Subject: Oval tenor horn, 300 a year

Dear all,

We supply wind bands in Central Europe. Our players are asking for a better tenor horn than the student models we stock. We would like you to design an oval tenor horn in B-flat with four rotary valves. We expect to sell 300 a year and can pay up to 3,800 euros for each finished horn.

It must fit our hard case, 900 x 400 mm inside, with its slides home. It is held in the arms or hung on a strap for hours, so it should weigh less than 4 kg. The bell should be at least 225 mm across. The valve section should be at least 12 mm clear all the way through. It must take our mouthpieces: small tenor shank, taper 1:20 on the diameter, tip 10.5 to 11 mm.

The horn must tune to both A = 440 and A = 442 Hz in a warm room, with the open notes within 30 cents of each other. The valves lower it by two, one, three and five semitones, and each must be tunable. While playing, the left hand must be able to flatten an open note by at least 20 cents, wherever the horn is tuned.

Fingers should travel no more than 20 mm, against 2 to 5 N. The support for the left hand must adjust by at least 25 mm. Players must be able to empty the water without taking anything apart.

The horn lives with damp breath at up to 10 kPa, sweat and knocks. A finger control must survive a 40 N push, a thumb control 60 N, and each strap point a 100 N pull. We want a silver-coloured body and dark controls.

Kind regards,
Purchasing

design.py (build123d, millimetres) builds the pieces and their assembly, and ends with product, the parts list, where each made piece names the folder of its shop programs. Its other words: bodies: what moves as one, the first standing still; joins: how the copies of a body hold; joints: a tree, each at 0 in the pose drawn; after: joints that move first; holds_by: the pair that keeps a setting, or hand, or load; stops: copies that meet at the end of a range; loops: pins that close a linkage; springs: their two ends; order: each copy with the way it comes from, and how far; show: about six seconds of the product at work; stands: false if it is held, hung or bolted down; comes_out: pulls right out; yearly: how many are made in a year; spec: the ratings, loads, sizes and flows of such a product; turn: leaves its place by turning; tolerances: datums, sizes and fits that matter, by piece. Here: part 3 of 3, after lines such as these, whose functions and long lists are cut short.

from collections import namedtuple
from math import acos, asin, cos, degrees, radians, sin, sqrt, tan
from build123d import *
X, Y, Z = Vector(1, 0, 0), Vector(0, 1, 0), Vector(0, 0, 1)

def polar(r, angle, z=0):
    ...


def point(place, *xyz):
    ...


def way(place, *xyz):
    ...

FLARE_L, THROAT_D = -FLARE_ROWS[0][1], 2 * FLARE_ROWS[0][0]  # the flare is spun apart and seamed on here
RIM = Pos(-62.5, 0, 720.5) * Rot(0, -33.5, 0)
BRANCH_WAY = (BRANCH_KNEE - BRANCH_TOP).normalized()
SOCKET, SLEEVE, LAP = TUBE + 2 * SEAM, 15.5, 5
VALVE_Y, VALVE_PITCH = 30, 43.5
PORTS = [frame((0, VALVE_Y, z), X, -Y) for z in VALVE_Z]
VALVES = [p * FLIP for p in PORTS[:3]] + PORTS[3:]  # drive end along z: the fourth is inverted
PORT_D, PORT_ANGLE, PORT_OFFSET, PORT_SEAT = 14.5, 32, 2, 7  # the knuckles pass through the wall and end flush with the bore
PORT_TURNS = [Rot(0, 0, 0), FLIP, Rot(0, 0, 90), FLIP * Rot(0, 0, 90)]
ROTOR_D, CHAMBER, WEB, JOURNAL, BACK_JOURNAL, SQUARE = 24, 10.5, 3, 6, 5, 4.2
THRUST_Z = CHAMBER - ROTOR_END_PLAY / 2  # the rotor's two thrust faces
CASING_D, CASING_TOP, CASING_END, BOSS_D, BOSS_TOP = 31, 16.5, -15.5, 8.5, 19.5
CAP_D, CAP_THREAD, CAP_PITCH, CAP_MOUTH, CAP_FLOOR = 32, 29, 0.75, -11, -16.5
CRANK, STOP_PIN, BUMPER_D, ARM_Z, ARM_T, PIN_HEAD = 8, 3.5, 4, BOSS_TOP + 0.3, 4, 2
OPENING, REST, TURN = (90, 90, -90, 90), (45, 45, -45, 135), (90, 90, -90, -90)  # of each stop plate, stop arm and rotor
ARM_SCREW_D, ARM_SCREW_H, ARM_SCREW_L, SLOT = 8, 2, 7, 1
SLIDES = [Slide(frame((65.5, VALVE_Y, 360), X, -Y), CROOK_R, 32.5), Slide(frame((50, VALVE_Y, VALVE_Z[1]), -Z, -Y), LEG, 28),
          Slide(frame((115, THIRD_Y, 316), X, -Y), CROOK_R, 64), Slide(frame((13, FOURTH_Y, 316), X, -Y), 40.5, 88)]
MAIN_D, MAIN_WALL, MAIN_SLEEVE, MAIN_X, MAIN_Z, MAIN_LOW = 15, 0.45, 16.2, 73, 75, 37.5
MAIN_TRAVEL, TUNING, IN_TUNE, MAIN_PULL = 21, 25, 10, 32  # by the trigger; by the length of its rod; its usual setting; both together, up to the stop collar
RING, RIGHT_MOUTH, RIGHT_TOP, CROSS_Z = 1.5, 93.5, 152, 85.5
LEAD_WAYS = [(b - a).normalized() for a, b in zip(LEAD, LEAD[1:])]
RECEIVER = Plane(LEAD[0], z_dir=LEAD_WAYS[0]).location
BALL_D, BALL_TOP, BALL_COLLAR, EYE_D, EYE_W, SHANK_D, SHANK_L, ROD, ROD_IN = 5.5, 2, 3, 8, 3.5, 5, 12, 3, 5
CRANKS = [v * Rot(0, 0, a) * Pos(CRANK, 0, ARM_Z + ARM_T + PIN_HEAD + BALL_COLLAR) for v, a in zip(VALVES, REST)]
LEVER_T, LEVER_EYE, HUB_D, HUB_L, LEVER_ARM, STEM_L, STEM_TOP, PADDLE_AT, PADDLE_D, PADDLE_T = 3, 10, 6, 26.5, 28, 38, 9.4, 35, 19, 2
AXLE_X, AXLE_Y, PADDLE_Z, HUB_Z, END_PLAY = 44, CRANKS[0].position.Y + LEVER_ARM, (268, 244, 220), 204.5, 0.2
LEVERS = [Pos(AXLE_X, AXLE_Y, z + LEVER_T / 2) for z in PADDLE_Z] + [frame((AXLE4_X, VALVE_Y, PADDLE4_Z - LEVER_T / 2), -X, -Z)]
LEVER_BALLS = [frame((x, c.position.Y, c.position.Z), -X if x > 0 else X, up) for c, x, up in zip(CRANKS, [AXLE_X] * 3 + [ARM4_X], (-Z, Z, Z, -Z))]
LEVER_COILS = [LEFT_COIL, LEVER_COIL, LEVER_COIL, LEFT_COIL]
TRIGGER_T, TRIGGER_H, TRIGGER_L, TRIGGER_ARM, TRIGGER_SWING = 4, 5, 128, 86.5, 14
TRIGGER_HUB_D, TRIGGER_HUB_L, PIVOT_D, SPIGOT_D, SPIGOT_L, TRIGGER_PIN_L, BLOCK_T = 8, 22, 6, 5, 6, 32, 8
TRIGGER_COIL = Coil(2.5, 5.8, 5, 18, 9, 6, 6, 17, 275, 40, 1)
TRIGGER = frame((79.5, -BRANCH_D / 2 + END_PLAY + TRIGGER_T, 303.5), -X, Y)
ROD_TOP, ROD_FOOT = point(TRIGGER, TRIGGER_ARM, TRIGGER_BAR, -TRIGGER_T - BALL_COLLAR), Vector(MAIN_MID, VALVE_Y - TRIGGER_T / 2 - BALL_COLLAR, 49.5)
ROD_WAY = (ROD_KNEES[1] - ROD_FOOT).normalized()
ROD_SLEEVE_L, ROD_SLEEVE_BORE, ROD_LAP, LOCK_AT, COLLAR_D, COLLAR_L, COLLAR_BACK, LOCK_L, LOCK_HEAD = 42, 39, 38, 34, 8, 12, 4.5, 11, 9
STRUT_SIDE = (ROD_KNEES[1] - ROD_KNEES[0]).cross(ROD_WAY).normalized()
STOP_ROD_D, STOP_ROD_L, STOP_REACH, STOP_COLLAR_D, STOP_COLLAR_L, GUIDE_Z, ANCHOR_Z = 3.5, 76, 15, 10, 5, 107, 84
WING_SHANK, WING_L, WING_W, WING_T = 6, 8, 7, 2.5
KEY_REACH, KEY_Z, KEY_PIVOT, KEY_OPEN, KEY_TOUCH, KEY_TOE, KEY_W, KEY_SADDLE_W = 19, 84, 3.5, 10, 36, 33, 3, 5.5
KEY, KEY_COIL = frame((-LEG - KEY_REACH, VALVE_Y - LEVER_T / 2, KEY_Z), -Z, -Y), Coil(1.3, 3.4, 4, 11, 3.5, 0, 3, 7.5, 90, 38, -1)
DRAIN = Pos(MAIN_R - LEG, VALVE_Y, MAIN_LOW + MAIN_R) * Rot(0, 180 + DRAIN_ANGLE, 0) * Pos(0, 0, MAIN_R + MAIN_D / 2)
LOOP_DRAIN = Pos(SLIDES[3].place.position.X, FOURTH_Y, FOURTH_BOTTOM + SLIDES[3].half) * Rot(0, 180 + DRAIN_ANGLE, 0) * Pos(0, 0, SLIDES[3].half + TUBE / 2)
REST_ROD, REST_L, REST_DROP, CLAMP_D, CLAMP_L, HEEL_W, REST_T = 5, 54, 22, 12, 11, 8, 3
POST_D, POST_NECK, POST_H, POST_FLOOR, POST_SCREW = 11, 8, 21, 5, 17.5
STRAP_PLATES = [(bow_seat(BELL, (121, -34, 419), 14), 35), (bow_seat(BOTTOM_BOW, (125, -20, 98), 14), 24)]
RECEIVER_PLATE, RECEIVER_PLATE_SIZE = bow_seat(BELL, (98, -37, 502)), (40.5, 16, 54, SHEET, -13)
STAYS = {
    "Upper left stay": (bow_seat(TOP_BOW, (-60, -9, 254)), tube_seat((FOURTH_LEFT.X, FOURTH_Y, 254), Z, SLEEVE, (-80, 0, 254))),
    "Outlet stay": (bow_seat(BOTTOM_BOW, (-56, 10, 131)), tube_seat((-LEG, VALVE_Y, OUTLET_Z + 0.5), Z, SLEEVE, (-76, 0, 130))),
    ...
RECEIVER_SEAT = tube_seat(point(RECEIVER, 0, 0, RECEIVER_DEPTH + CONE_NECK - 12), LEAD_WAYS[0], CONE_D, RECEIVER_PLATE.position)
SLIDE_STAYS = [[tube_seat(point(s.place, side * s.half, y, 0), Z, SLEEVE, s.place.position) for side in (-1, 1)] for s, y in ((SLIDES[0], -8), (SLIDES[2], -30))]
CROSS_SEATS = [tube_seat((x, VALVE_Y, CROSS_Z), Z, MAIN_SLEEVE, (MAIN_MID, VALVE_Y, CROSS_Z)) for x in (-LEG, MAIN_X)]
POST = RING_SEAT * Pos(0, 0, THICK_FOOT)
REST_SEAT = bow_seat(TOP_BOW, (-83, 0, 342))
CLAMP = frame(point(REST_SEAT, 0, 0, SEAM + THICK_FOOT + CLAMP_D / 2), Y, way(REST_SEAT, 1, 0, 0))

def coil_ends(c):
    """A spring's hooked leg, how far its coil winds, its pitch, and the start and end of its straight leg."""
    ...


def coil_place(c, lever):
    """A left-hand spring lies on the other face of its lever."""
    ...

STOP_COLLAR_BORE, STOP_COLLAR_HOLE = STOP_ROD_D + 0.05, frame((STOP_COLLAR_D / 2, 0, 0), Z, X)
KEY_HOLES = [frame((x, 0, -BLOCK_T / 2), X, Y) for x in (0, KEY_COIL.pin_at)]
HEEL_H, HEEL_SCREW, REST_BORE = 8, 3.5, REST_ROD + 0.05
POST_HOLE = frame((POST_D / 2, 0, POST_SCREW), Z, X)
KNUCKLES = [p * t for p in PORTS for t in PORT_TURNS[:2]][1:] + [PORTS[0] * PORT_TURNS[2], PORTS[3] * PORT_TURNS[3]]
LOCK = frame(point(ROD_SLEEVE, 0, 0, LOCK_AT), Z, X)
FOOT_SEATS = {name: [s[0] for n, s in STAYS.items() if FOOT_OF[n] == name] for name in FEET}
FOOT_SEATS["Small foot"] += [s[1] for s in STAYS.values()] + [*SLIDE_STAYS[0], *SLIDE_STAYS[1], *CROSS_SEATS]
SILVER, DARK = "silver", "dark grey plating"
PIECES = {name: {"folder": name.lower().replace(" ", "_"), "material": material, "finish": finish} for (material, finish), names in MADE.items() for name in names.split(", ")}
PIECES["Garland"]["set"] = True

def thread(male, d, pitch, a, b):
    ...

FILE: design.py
for names, threads in {
    ("Casing", "Third casing"): [thread(True, CAP_THREAD, CAP_PITCH, (0, 0, CASING_END), (0, 0, CAP_MOUTH))],
    ("Heavy cap", "Light cap"): [thread(False, CAP_THREAD, CAP_PITCH, (0, 0, CAP_FLOOR), (0, 0, CAP_MOUTH))],
    ("Arm screw",): [thread(True, 2.5, 0.45, (0, 0, -ARM_SCREW_L), (0, 0, 0))],
    ("Trigger screw",): [thread(True, ROD, 0.5, (0, 0, -ARM_SCREW_L), (0, 0, 0))],
    ("Rotor",): [thread(False, 2.5, 0.45, (0, 0, ARM_Z + ARM_T - 9), (0, 0, ARM_Z + ARM_T))],
    ("Trigger pivot",): [thread(False, ROD, 0.5, (0, 0, -SPIGOT_L), (0, 0, 8 - SPIGOT_L))],
    ("Lock screw",): [thread(True, ROD, 0.5, (0, 0, -LOCK_L), (0, 0, 0))],
    ("Lock collar",): [thread(False, ROD, 0.5, (0, 0, SHANK_D / 2), (0, 0, COLLAR_L - COLLAR_BACK))],
    ("Rest clamp",): [thread(False, ROD, 0.5, (REST_ROD / 2, 0, 0), (CLAMP_D / 2, 0, 0))],
    ("Ring post",): [thread(False, ROD, 0.5, (REST_ROD / 2, 0, POST_SCREW), POST_HOLE.position)],
    ("Wing screw",): [thread(True, ROD, 0.5, (0, 0, -WING_SHANK), (0, 0, 0))],
    ("Stop collar",): [thread(False, ROD, 0.5, (STOP_ROD_D / 2, 0, 0), STOP_COLLAR_HOLE.position)],
    ("Key screw",): [thread(True, 2.5, 0.45, (0, 0, -LEVER_T - END_PLAY - KEY_SADDLE_W), (0, 0, -LEVER_T - END_PLAY))],
    ("Key saddle",): [thread(False, 2.5, 0.45, point(KEY_HOLES[0], 0, 0, -KEY_SADDLE_W), KEY_HOLES[0].position)],
}.items():
    for name in names:
        PIECES[name]["threads"] = threads
BALL_JOINT = "miniature ball joint M3, bore 2, bronze ball in a steel eye"
PIECES |= {
    "Plate screw": {"bought": "ISO7045 M2x6", "finish": "stainless steel"}, "Joint screw": {"bought": "ISO4762 M2x8", "finish": "stainless steel"},
    "Bracket screw": {"bought": "ISO7045 M3x8", "finish": "stainless steel"}, "Axle nut": {"bought": "ISO10511 M3", "finish": "stainless steel"},
    "Jam nut": {"bought": "ISO4035 M3", "finish": "stainless steel"}, "Buffer ring": {"bought": "ORING 14x1.5", "finish": "black rubber"},
    "Spring pin": {"bought": "ISO2338 3x12", "finish": "stainless steel"}, "Key pin": {"bought": "ISO2338 3x18", "finish": "stainless steel"},
    "Trigger pin": {"bought": "ISO2338 6x32", "finish": "stainless steel"}, "Rod buffer": {"bought": "ORING 3x1.5", "finish": "black rubber"},
    "Joint housing": {"bought": BALL_JOINT, "material": "stainless steel", "finish": "stainless steel", "grams": 2, "threads": [thread(False, ROD, 0.5, (SHANK_L, 0, 0), (SHANK_L - ROD_IN - 1.5, 0, 0))]},
    "Joint ball": {"bought": BALL_JOINT, "material": "phosphor bronze", "finish": "bronze", "grams": 0.5},
    "Loop key": {"bought": "push-button water key for brass instruments, to solder on", "material": "brass C360", "finish": SILVER, "grams": 6},
}

# Three lengths set a rotor's end play: over its thrust faces, from the casing's mouth to its floor, and from the back bearing's flange to its face.
# Each is turned in one chucking and gauged; together they leave 0.01 to 0.15.
THRUST_FACES = {"Rotor": (THRUST_Z, 0.03), "Casing": (CHAMBER, 0.02), "Third casing": (CHAMBER, 0.02), "Back bearing": (-CHAMBER, 0.02)}  # height, plus or minus
TOLERANCES = {name: {"features": [{"at": (0, JOURNAL / 2 + 1, z), "place": band}]} for name, (z, band) in THRUST_FACES.items()}

# Assembly: each step names a copy, the way it comes from, and what it is soldered to.
# The screws and rod ends of valves and controls, other than the lock and wing screws, are set with thread locker; no join names it
JOINS = []


def copy(name):
    return name if name[-1].isdigit() or name[0] == "@" else name + "-1"


def put(name, way_in, *onto, how="solder", travel=40):
    JOINS.extend([copy(name), copy(other), how] for other in onto)
    names = [copy(n) for n in name.split(", ")]
    return {"put": names, "path": way_in} if isinstance(way_in, list) else {"put": names, "from": way_in, "travel": travel}


def hooked(step, place):
    """A spring is slid on askew, then turned until its hook takes the lever."""
    return step | {"turn": {"at": place.position, "axis": way(place, 0, 0, 1), "angle": -25}}


def group(name, *steps):
    return {"group": name, "steps": list(steps)}


def members(*steps):
    return [name for step in steps for name in (members(*step["steps"]) if "steps" in step else step["put"]) if name[0] != "@"]


def foot_on(seat):
    return next(f"{kind}-{k + 1}" for kind, seats in FOOT_SEATS.items() for k, s in enumerate(seats) if s is seat)


def foot(seat, host):
    return put(foot_on(seat), way(seat, 0, 0, 1), host, travel=8)


def stayed(name, seats, side):
    """A stay goes between its feet from one side."""
    across = (seats[1].position - seats[0].position).cross(way(seats[1], 1, 0, 0)).normalized()
    return put(name, across * (1 if across.dot(side) > 0 else -1), *map(foot_on, seats), travel=20)


def brazed(base, fitting, out, *hosts, way_in=None):
    """A fitting is brazed on its base aside; then the base goes in."""
    JOINS.extend([copy(base), copy(host), "solder"] for host in hosts)
    return group(base.lower(), put(base, out), put(fitting, out, base)), put("@" + base.lower(), way_in or out)


HOSTS = {"Upper left stay": ("Near top bow half", "Fourth outer tube-1", -Y), "Outlet stay": ("Far bottom bow half", "Ferrule-6", Y),
         "Lower left stay": ("Near bottom bow half", "Fourth bow", -Y), "Main stay": ("Far bottom bow half", "Main outer tube", Y),
         "Third loop stay": ("Far bottom bow half", "Third lower tube", -Z), "First loop stay": ("Far top bow half", "First lower tube", X),
         "Leadpipe stay": ("Far top bow half", "Second leadpipe tube", -X), "Bell stay": ("Far bell half", "Second leadpipe tube", Z), "Branch stay": ("Inner branch", "Fourth outer tube-2", -Y)}
body_feet = [foot(STAYS[name][0], hosts[0]) for name, hosts in HOSTS.items()]
tube_feet = {name: foot(STAYS[name][1], hosts[1]) for name, hosts in HOSTS.items()}
CASINGS, CAPS = ("Casing-1", "Casing-2", "Third casing-1", "Casing-3"), ("Heavy cap-1", "Heavy cap-2", "Light cap-1", "Heavy cap-3")
ORDINALS = ("First", "Second", "Third", "Fourth")
port_way = lambda place: way(place, *polar(1, PORT_ANGLE))
valve_block = [put(CASINGS[0], Y)]
for k in (1, 2, 3):
    valve_block += [put(f"Link knuckle-{k}", port_way(PORTS[0] * PORT_TURNS[3]), CASINGS[k - 1]), put(CASINGS[k], -port_way(PORTS[0] * PORT_TURNS[2]), f"Link knuckle-{k}")]
valve_block += [put("Short knuckle", port_way(PORTS[0]), CASINGS[0]),
                *(put(f"Knuckle-{k + 1}", [port_way(KNUCKLES[k]) * 6, Y * 50], CASINGS[v]) for k, v in enumerate((0, 1, 1, 2, 2, 3, 3, 0, 3))),
                put("Lower lug", -X, "Link knuckle-3"), *brazed("Inlet ferrule", "Upper lug", -X, "Knuckle-8", way_in=Z)]
loops = [
    put("Short ferrule", X, "Short knuckle"), *(put(f"Ferrule-{k + 1}", X, f"Knuckle-{n}") for k, n in enumerate((1, 4, 5, 6, 7))),
    put("Second outer tube-1", X, "Knuckle-2"), put("Second outer tube-2", X, "Knuckle-3"),
    put("Spacer-1", Y, "Ferrule-1", "Second outer tube-1"), put("Spacer-2", Y, "Second outer tube-2", "Ferrule-2"), put("Spacer-3", Y, "Ferrule-3", "Ferrule-4"),
    put("Ferrule-6", -Z, "Knuckle-9"), put("Outlet tube", -Z, "Ferrule-6"),
    *(put(f"{name} tube", X, ferrule, travel=120) for name, ferrule in (("First upper", "Short ferrule"), ("First lower", "Ferrule-1"), ("Third upper", "Ferrule-2"),
                                                                       ("Third lower", "Ferrule-3"), ("Fourth upper", "Ferrule-4"), ("Fourth lower", "Ferrule-5"))),
    put("Ferrule-7", -Z, "Fourth lower tube"), put("Fourth bow", -Z, "Ferrule-7", travel=160),
    *(put(f"{o} outer tube-{k + 1}", Z, host, travel=120) for o, hosts in (("First", ("First upper tube", "First lower tube")), ("Third", ("Third upper tube", "Third lower tube")),
                                                                         ("Fourth", ("Fourth bow", "Fourth upper tube"))) for k, host in enumerate(hosts)),
    *(foot(seats[j], f"{o} outer tube-{j + 1}") for o, seats in zip(("First", "Third"), SLIDE_STAYS) for j in (0, 1)),
    stayed("Slide stay-1", SLIDE_STAYS[0], Y), stayed("Slide stay-2", SLIDE_STAYS[1], Y),
    *(step for name, step in tube_feet.items() if name not in ("Main stay", "Leadpipe stay", "Bell stay")),
    put("Bracket saddle-1", Y, "First lower tube"), put("Bracket saddle-2", Y, "Third upper tube"), *brazed("Ring foot", "Ring post", Y, "First outer tube-2"),
    *brazed("Post foot-2", "Trigger stop", Y, "Fourth outer tube-1", way_in=[Y * 5, X * -40]),
]


def seamed(name, *more):
    return group(name, put(f"Far {name} half", Y), put(f"Near {name} half", -Y, f"Far {name} half", how="weld", travel=80), *more)


def joined(name, *others, how="solder"):
    JOINS.extend([f"{side} {name} half-1", copy(other), how] for side in ("Near", "Far") for other in others)


joined("bell", "Bell flare", how="weld")
joined("bell", "Large ferrule", "Bell brace")
joined("bottom bow", "Large ferrule", "Small ferrule", "Bottom guard")
joined("top bow", "Small ferrule", "Top guard", "Inner branch", "Bell brace")
flare = group("flare", put("Bell flare", Z), put("Rim wire", way(RIM, 0, 0, 1), "Bell flare"),
              put("Garland", way(RIM, 0, 0, -1), "Bell flare", how="stake", travel=130))  # rolled over the wire, not peened
body = group("body", seamed("bottom bow"), put("@bottom bow", Y), put("Bottom guard", X - Z, travel=80), put("Large ferrule", Z), put("Small ferrule", Z),
             seamed("top bow"), put("@top bow", Z, travel=60), put("Top guard", Z - X),
             put("Inner branch", [BRANCH_WAY * 10, Y * 80]),
             seamed("bell", flare, put("@flare", way(RIM, 0, 0, 1), travel=120)), put("@bell", [Z * 20, Y * 160]), put("Bell brace", [(-4, 0, 2.5), Y * -60]),
             *brazed("Upper strap plate", "Strap loop-1", way(STRAP_PLATES[0][0], 0, 0, 1), "Near bell half"),
             *brazed("Lower strap plate", "Strap loop-2", way(STRAP_PLATES[1][0], 0, 0, 1), "Near bottom bow half"),
             *body_feet, *brazed("Post foot-1", "Trigger bracket", -Y, "Inner branch"), *brazed("Rest foot", "Rest clamp", way(REST_SEAT, 0, 0, 1), "Near top bow half", "Far top bow half"))
frame_steps = [
    *valve_block, *loops, body, put("@body", -Y, travel=160),
    put("Loop key", [way(LOOP_DRAIN, 0, 0, 1) * 1.5, Y * -80], "Fourth bow"),
    # The main slide stands in the outer tube and on the outlet tube while this is soldered, and so holds the two parallel
    put("Main outer tube", [Z * -10, Y * 80], "Inner branch"), tube_feet["Main stay"], put("Rod lug-2", Y, "Main outer tube"),
    group("leadpipe", put("Second leadpipe tube", Z), tube_feet["Leadpipe stay"], tube_feet["Bell stay"]), put("@leadpipe", [Z * 9.5, Y * 150]),
    put("First leadpipe tube", -LEAD_WAYS[0], "Second leadpipe tube"), put("Receiver", -LEAD_WAYS[0], "First leadpipe tube"),
    group("receiver stay", put("Receiver stay", Y), put("Receiver plate", -way(RECEIVER_PLATE, 0, 0, 1), "Receiver stay"), put("Receiver foot", -way(RECEIVER_SEAT, 0, 0, 1), "Receiver stay")),
    put("@receiver stay", [-LEAD_WAYS[0] * 8, way(RECEIVER_SEAT, 0, -0.1, 1) * 6, -LEAD_WAYS[0] * 120]),
    *(stayed(name, STAYS[name], hosts[2]) for name, hosts in HOSTS.items()),
]
JOINS += [["Second leadpipe tube-1", "Inlet ferrule-1", "solder"], ["Receiver plate-1", "Near bell half-1", "solder"], ["Receiver foot-1", "First leadpipe tube-1", "solder"]]
SPRINGS = ("Left spring-1", "Lever spring-1", "Lever spring-2", "Left spring-2")

BODIES, valve_steps, slide_steps, lever_steps, rod_steps = {"frame": []}, [], [], [], []
for k in range(4):
    n, up, out = k + 1, way(VALVES[k], 0, 0, 1), way(SLIDES[k].place, 0, 1, 0)
    arm = group(f"stop arm {n}", put(f"Stop arm-{n}", up), put(f"Crank pin-{n}", up, f"Stop arm-{n}"))
    valve_steps += [put(f"Rotor-{n}", -up, travel=60), put(f"Back bearing-{n}", -up, CASINGS[k], how="press"), put(CAPS[k], -up), put(f"Stop plate-{n}", up),
                    put(f"Plate screw-{2 * n - 1}, Plate screw-{2 * n}", up), *(put(f"Bumper-{b}", up, f"Stop plate-{n}", how="press") for b in (2 * n - 1, 2 * n)),
                    arm, put(f"@stop arm {n}", up), put(f"Arm screw-{n}", up)]
    BODIES[f"rotor {n}"] = [f"Rotor-{n}", *members(arm), f"Arm screw-{n}", f"Joint ball-{2 * n}", f"Joint screw-{2 * n}"]

    crook = (("Wide crook half-1", "Wide crook half-2"), ("Narrow crook half-1", "Narrow crook half-2"), ("Wide crook half-3", "Wide crook half-4"), ("Fourth crook",))[k]
    ferrules = [f"Long ferrule-{j + 1}" if k == 3 else f"Ferrule-{8 + 2 * k + j}" for j in (0, 1)]
    # Each slide is soldered while it stands in its outer tubes, so that its legs are parallel, and then lapped
    slide = group(f"slide {n}", put(crook[0], -Y), *(put(half, Y, crook[0], how="weld") for half in crook[1:]), *(put(f, -out, *crook) for f in ferrules),
                  *(put(f"{ORDINALS[k]} inner tube-{j + 1}", -out, f) for j, f in enumerate(ferrules)), *([put("Pull knob", out, *crook)] if k == 1 else []))
    slide_steps += [slide, put(f"@slide {n}", [out * (SLIDES[k].length - LAP), *([Y * 5, out * 140] if k == 1 else [Y * (-80 if k == 3 else 80)])])]
    BODIES[f"slide {n}"] = members(slide)

    hub = ("First hub", "Lever hub-1", "Lever hub-2", "Long hub")[k]
    arms = [put("Fourth arm", -Z, hub), put("Drop post", -Z, "Fourth arm")] if k == 3 else [put(f"Lever arm-{n}", Z if k == 0 else -Z, hub)]
    free_end = -Z if k == 0 else Z
    lever = group(f"lever {n}", put(hub, Z), *arms, *brazed(f"Lever stem-{n}", f"Paddle-{n}", Y, hub, way_in=free_end), hooked(put(SPRINGS[k], free_end), LEVERS[k]))
    lever_steps += [lever, put(f"@lever {n}", Y, travel=90)]
    BODIES[f"lever {n}"] = [*(m for m in members(lever) if "spring" not in m), f"Joint ball-{2 * n - 1}", f"Joint screw-{2 * n - 1}"]

    rod, along = "Short push rod-1" if k == 3 else f"Push rod-{n}", way(LEVER_BALLS[k], 1, 0, 0)
    joints = (2 * n - 1, -along), (2 * n, along)
    rod_steps += [group(f"rod {n}", put(rod, Y), *(put(names, side) for j, side in joints for names in (f"Jam nut-{j}", f"Joint housing-{j}, Joint ball-{j}"))),
                  put(f"@rod {n}", [up, Z * -20, X * 25, up * 60] if k == 3 else [up, X * -15, up * 60]), put(f"Joint screw-{2 * n}", up), put(f"Joint screw-{2 * n - 1}", way(LEVER_BALLS[k], 0, 0, 1), travel=10)]
    BODIES[f"rod {n}"] = [rod, *(f"{name}-{j}" for j, _ in joints for name in ("Joint housing", "Jam nut"))]

drain_way = way(DRAIN, 0, 0, 1)
key = group("water key", put("Key lever", X), put("Key touch", -X, "Key lever"), put("Key cup", -drain_way, "Key lever", travel=20), put("Cork", -drain_way, "Key cup", how="glue", travel=20))
main_slide = group("main slide", put("Main crook", Z), put("Slide lug", -Y, "Main crook"), put("Nipple", drain_way, "Main crook"),
                   *brazed("Slide outer tube", "Key saddle", -X, "Main crook", way_in=Z), put("Main ferrule", Z, "Main crook"), put("Main inner tube", Z, "Main ferrule"),
                   foot(CROSS_SEATS[0], "Slide outer tube"), foot(CROSS_SEATS[1], "Main ferrule"), stayed("Cross stay", CROSS_SEATS, Y),
                   *brazed("Rod lug-1", "Stop rod", Z, "Main ferrule", way_in=Y), put("Key pin", Y, "Key saddle", how="press"), put("Buffer ring-2", Z, travel=70),
                   put("Stop collar-1", Z, travel=70), put("Wing screw-1", -X, travel=15), put("Rod buffer-1", Z, "Stop rod", how="press", travel=70))
end_stop = [put("Rod buffer-2", [Z * 15, Y * 40], "Stop rod", how="press"), put("Stop collar-2", [Z * 15, Y * 40]), put("Wing screw-2", -X, travel=8)]
trigger = group("trigger", put("Trigger lever", Y), put("Trigger hub", Y, "Trigger lever"), put("Trigger paddle", Y, "Trigger lever"),
                hooked(put("Trigger spring", Y), TRIGGER), put("Trigger pivot", Y))
rod_sleeve = group("rod sleeve", put("Rod sleeve", Z), put("Lock collar", Z, "Rod sleeve", travel=60), put("Joint housing-9, Joint ball-9", Z))
trigger_rod = group("trigger rod", put("Trigger rod", Y), put("Rod strut", STRUT_SIDE, "Trigger rod"), put("Jam nut-9", -ROD_WAY), put("Joint housing-10, Joint ball-10", -ROD_WAY),
                    rod_sleeve, put("@rod sleeve", Z), put("Lock screw-1", X))
thumb_ring = group("thumb ring", put("Thumb ring", Y), put("Ring stem", -Y, "Thumb ring"))
rest_up = way(CLAMP, 0, 0, 1)
hand_rest = group("hand rest", put("Rest heel", Y), put("Rest plate", -rest_up, "Rest heel"), put("Rest rod", rest_up), put("Plate screw-9", -Y))
BODIES |= {"main slide": [*members(main_slide, *end_stop), "Key screw-1", "Key spring-1", "Joint ball-10", "Joint screw-10"], "water key": members(key), "hand rest": members(hand_rest),
           "trigger": [*members(trigger)[:3], "Joint ball-9", "Joint screw-9"], "rod sleeve": [*members(rod_sleeve)[:3], "Lock screw-1"],
           "trigger rod": members(trigger_rod)[:4], "thumb ring": members(thumb_ring)}

ORDER = [
    *frame_steps, *valve_steps, put("Lever bracket", Y, travel=80), put("Bracket screw-1, Bracket screw-2", Y, travel=60), *lever_steps,
    put("Axle-1, Axle-2", Z, travel=120), put("Axle nut-1, Axle nut-3", -Z, travel=10), put("Axle nut-2, Axle nut-4", Z, travel=10),
    put("Long axle", -Z, travel=200), put("Spring pin", Z, "Upper lug", how="press", travel=25), put("Axle nut-5", -Z, travel=10), put("Axle nut-6", Z, travel=10), *rod_steps,
    put("Buffer ring-1", -Z, travel=60), main_slide, put("@main slide", -Z, travel=160), *end_stop,
    key, put("@water key", [drain_way * 1.5, Y * 60]), put("Key spring", Y, travel=15), put("Key screw", Y, travel=25),
    *(put(f"Trigger pad-{k}", [Z * s, X * -30], "Trigger stop", how="glue") for k, s in ((1, 1), (2, -1))),
    trigger, put("@trigger", [Y * (SPIGOT_L + 0.5), (-3, 0, 14), (5, -6.5, 13), Y * -80]), put("Trigger screw", -Y), put("Trigger pin", -Y, "Trigger bracket", how="press"),
    trigger_rod, put("@trigger rod", [Y * -3, Z * 40, Y * -80]), put("Joint screw-9, Joint screw-10", -Y, travel=60),
    *slide_steps, hand_rest, put("@hand rest", -rest_up, travel=50), put("Lock screw-2", Y), thumb_ring, put("@thumb ring", Y), put("Lock screw-3", Z, travel=15),
]


def hinge(name, moves, place, sense, span, on="frame"):
    return {"name": name, "type": "hinge", "on": on, "moves": moves, "at": place.position, "axis": way(place, 0, 0, sense), **({"range": [0, span]} if span else {})}


def spring(name, coil, place, on, moves):
    hook, _, _, _, end = coil_ends(coil)
    tips = [point(coil_place(coil, place), x, y, z * coil.hand) for x, y, z in (end, hook.corners[0])]
    return {"copy": name, "from": [on, tips[0]], "to": [moves, tips[1]]}


product = {
    "name": "Oval tenor horn with four rotary valves and trigger", "yearly": 300, "stands": False,
    "pieces": PIECES, "tolerances": TOLERANCES, "bodies": BODIES, "joins": JOINS, "order": ORDER,

    "joints": [
        *(hinge(f"valve {k + 1}", f"rotor {k + 1}", VALVES[k], TURN[k] / 90, 90) for k in range(4)),
        *(hinge(f"lever {k + 1}", f"lever {k + 1}", LEVERS[k], -1, None) for k in range(4)),
        *({"name": f"rod {k + 1}", "type": "ball", "on": f"lever {k + 1}", "moves": f"rod {k + 1}", "at": b.position, "axis": way(b, 1, 0, 0)} for k, b in enumerate(LEVER_BALLS)),
        {"name": "main slide", "type": "slide", "on": "frame", "moves": "main slide", "at": (MAIN_X, VALVE_Y, RIGHT_MOUTH), "axis": -Z},  # follows trigger and tuning
        hinge("trigger", "trigger", TRIGGER, -1, TRIGGER_SWING) | {"after": {"tuning": IN_TUNE}},  # tuned out further, the stop collar shortens its stroke
        {"name": "rod sleeve", "type": "ball", "on": "trigger", "moves": "rod sleeve", "at": ROD_TOP, "axis": (ROD_FOOT - ROD_TOP).normalized()},
        {"name": "tuning", "type": "slide", "on": "rod sleeve", "moves": "trigger rod", "at": LOCK.position, "axis": -Z, "range": [0, TUNING], "after": {"trigger": 0},
         "comes_out": True, "holds_by": ["Lock screw-1", "Trigger rod-1"]},
        hinge("water key", "water key", KEY, -1, KEY_OPEN, on="main slide"),
        *({"name": f"slide {k + 1}", "type": "slide", "on": "frame", "moves": f"slide {k + 1}", "at": point(s.place, s.half, 0, 0), "axis": way(s.place, 0, 1, 0),
           "range": [0, s.length - LAP - 2], "comes_out": True} for k, s in enumerate(SLIDES)),
        {"name": "hand rest", "type": "turn-slide", "on": "frame", "moves": "hand rest", "at": CLAMP.position, "axis": -rest_up,
         "range": {"slide": [CLAMP_L / 2 + HEEL_H - REST_DROP, 22], "turn": [-60, 60]}, "comes_out": True, "holds_by": ["Lock screw-2", "Rest rod-1"]},
        {"name": "thumb ring", "type": "turn-slide", "on": "frame", "moves": "thumb ring", "at": point(POST, 0, 0, POST_SCREW), "axis": Y,
         "range": {"slide": [0, POST_SCREW - POST_FLOOR - 2.5]}, "comes_out": True, "holds_by": ["Lock screw-3", "Ring stem-1"]},
    ],
    "loops": [*({"between": [f"rod {k + 1}", f"rotor {k + 1}"], "type": "ball", "at": c.position, "axis": Y} for k, c in enumerate(CRANKS)),
              {"between": ["trigger rod", "main slide"], "type": "ball", "at": ROD_FOOT, "axis": Y}],
    "stops": [*({"joint": f"valve {k + 1}", "at": 90 * j, "between": [f"Crank pin-{k + 1}", f"Bumper-{2 * k + j + 1}"]} for k in range(4) for j in (0, 1)),
              {"joint": "trigger", "at": 0, "between": ["Trigger lever-1", "Trigger pad-2"]}, {"joint": "trigger", "at": TRIGGER_SWING, "between": ["Trigger lever-1", "Trigger pad-1"]},
              {"joint": "tuning", "at": 0, "between": ["Buffer ring-2", "Main outer tube-1"]},
              {"joint": "water key", "at": 0, "between": ["Cork-1", "Nipple-1"]}, {"joint": "water key", "at": KEY_OPEN, "between": ["Key lever-1", "Slide outer tube-1"]}],
    "springs": [*(spring(SPRINGS[k], LEVER_COILS[k], p, "frame", f"lever {k + 1}") for k, p in enumerate(LEVERS)),
                spring("Trigger spring-1", TRIGGER_COIL, TRIGGER, "frame", "trigger"), spring("Key spring-1", KEY_COIL, KEY, "main slide", "water key")],
    "spec": {"size": [350, None, 790], "grams": 3450,
             "work": [*({"drive": f"lever {k + 1}", "by": "finger", "out": f"valve {k + 1}", "travel": 90} for k in range(4)),
                      {"drive": "trigger", "by": "finger", "out": "main slide", "travel": MAIN_TRAVEL}],
             "loads": [*({"joint": f"lever {k + 1}", "newtons": 40} for k in range(4)), {"joint": "trigger", "newtons": 60}, {"joint": "water key", "newtons": 40},
                       *({"on": name, "newtons": newtons, "way": Z} for name, newtons in (("Strap loop-1", 100), ("Rest plate-1", 100), ("Thumb ring-1", 35)))],
             "flows": [{"of": "air", "bar": 0.1, "in": point(RECEIVER, 0, 0, 10), "out": point(RIM, 0, 3, -FLARE_L / 2), "bore": 9,
                        "open": {f"valve {k + 1}": angle for k in range(4)}} for angle in (0, 90)]},
    "show": [{"move": {"valve 1": 90}, "seconds": 0.6}, {"move": {"valve 1": 0, "valve 2": 90}, "seconds": 0.6}, {"move": {"valve 3": 90}, "seconds": 0.6},
             {"move": {"valve 3": 0, "valve 4": 90, "trigger": 0, "tuning": IN_TUNE}, "seconds": 0.6}, {"move": {"trigger": TRIGGER_SWING, "tuning": IN_TUNE}, "seconds": 1},
             {"move": {"trigger": 0, "tuning": IN_TUNE, "valve 2": 0, "valve 4": 0}, "seconds": 1},
             {"move": {"water key": KEY_OPEN, "slide 4": 25, "trigger": 0, "tuning": TUNING}, "seconds": 0.8}, {"move": {"water key": 0, "slide 4": 0, "trigger": 0, "tuning": 0}, "seconds": 0.8}],
}
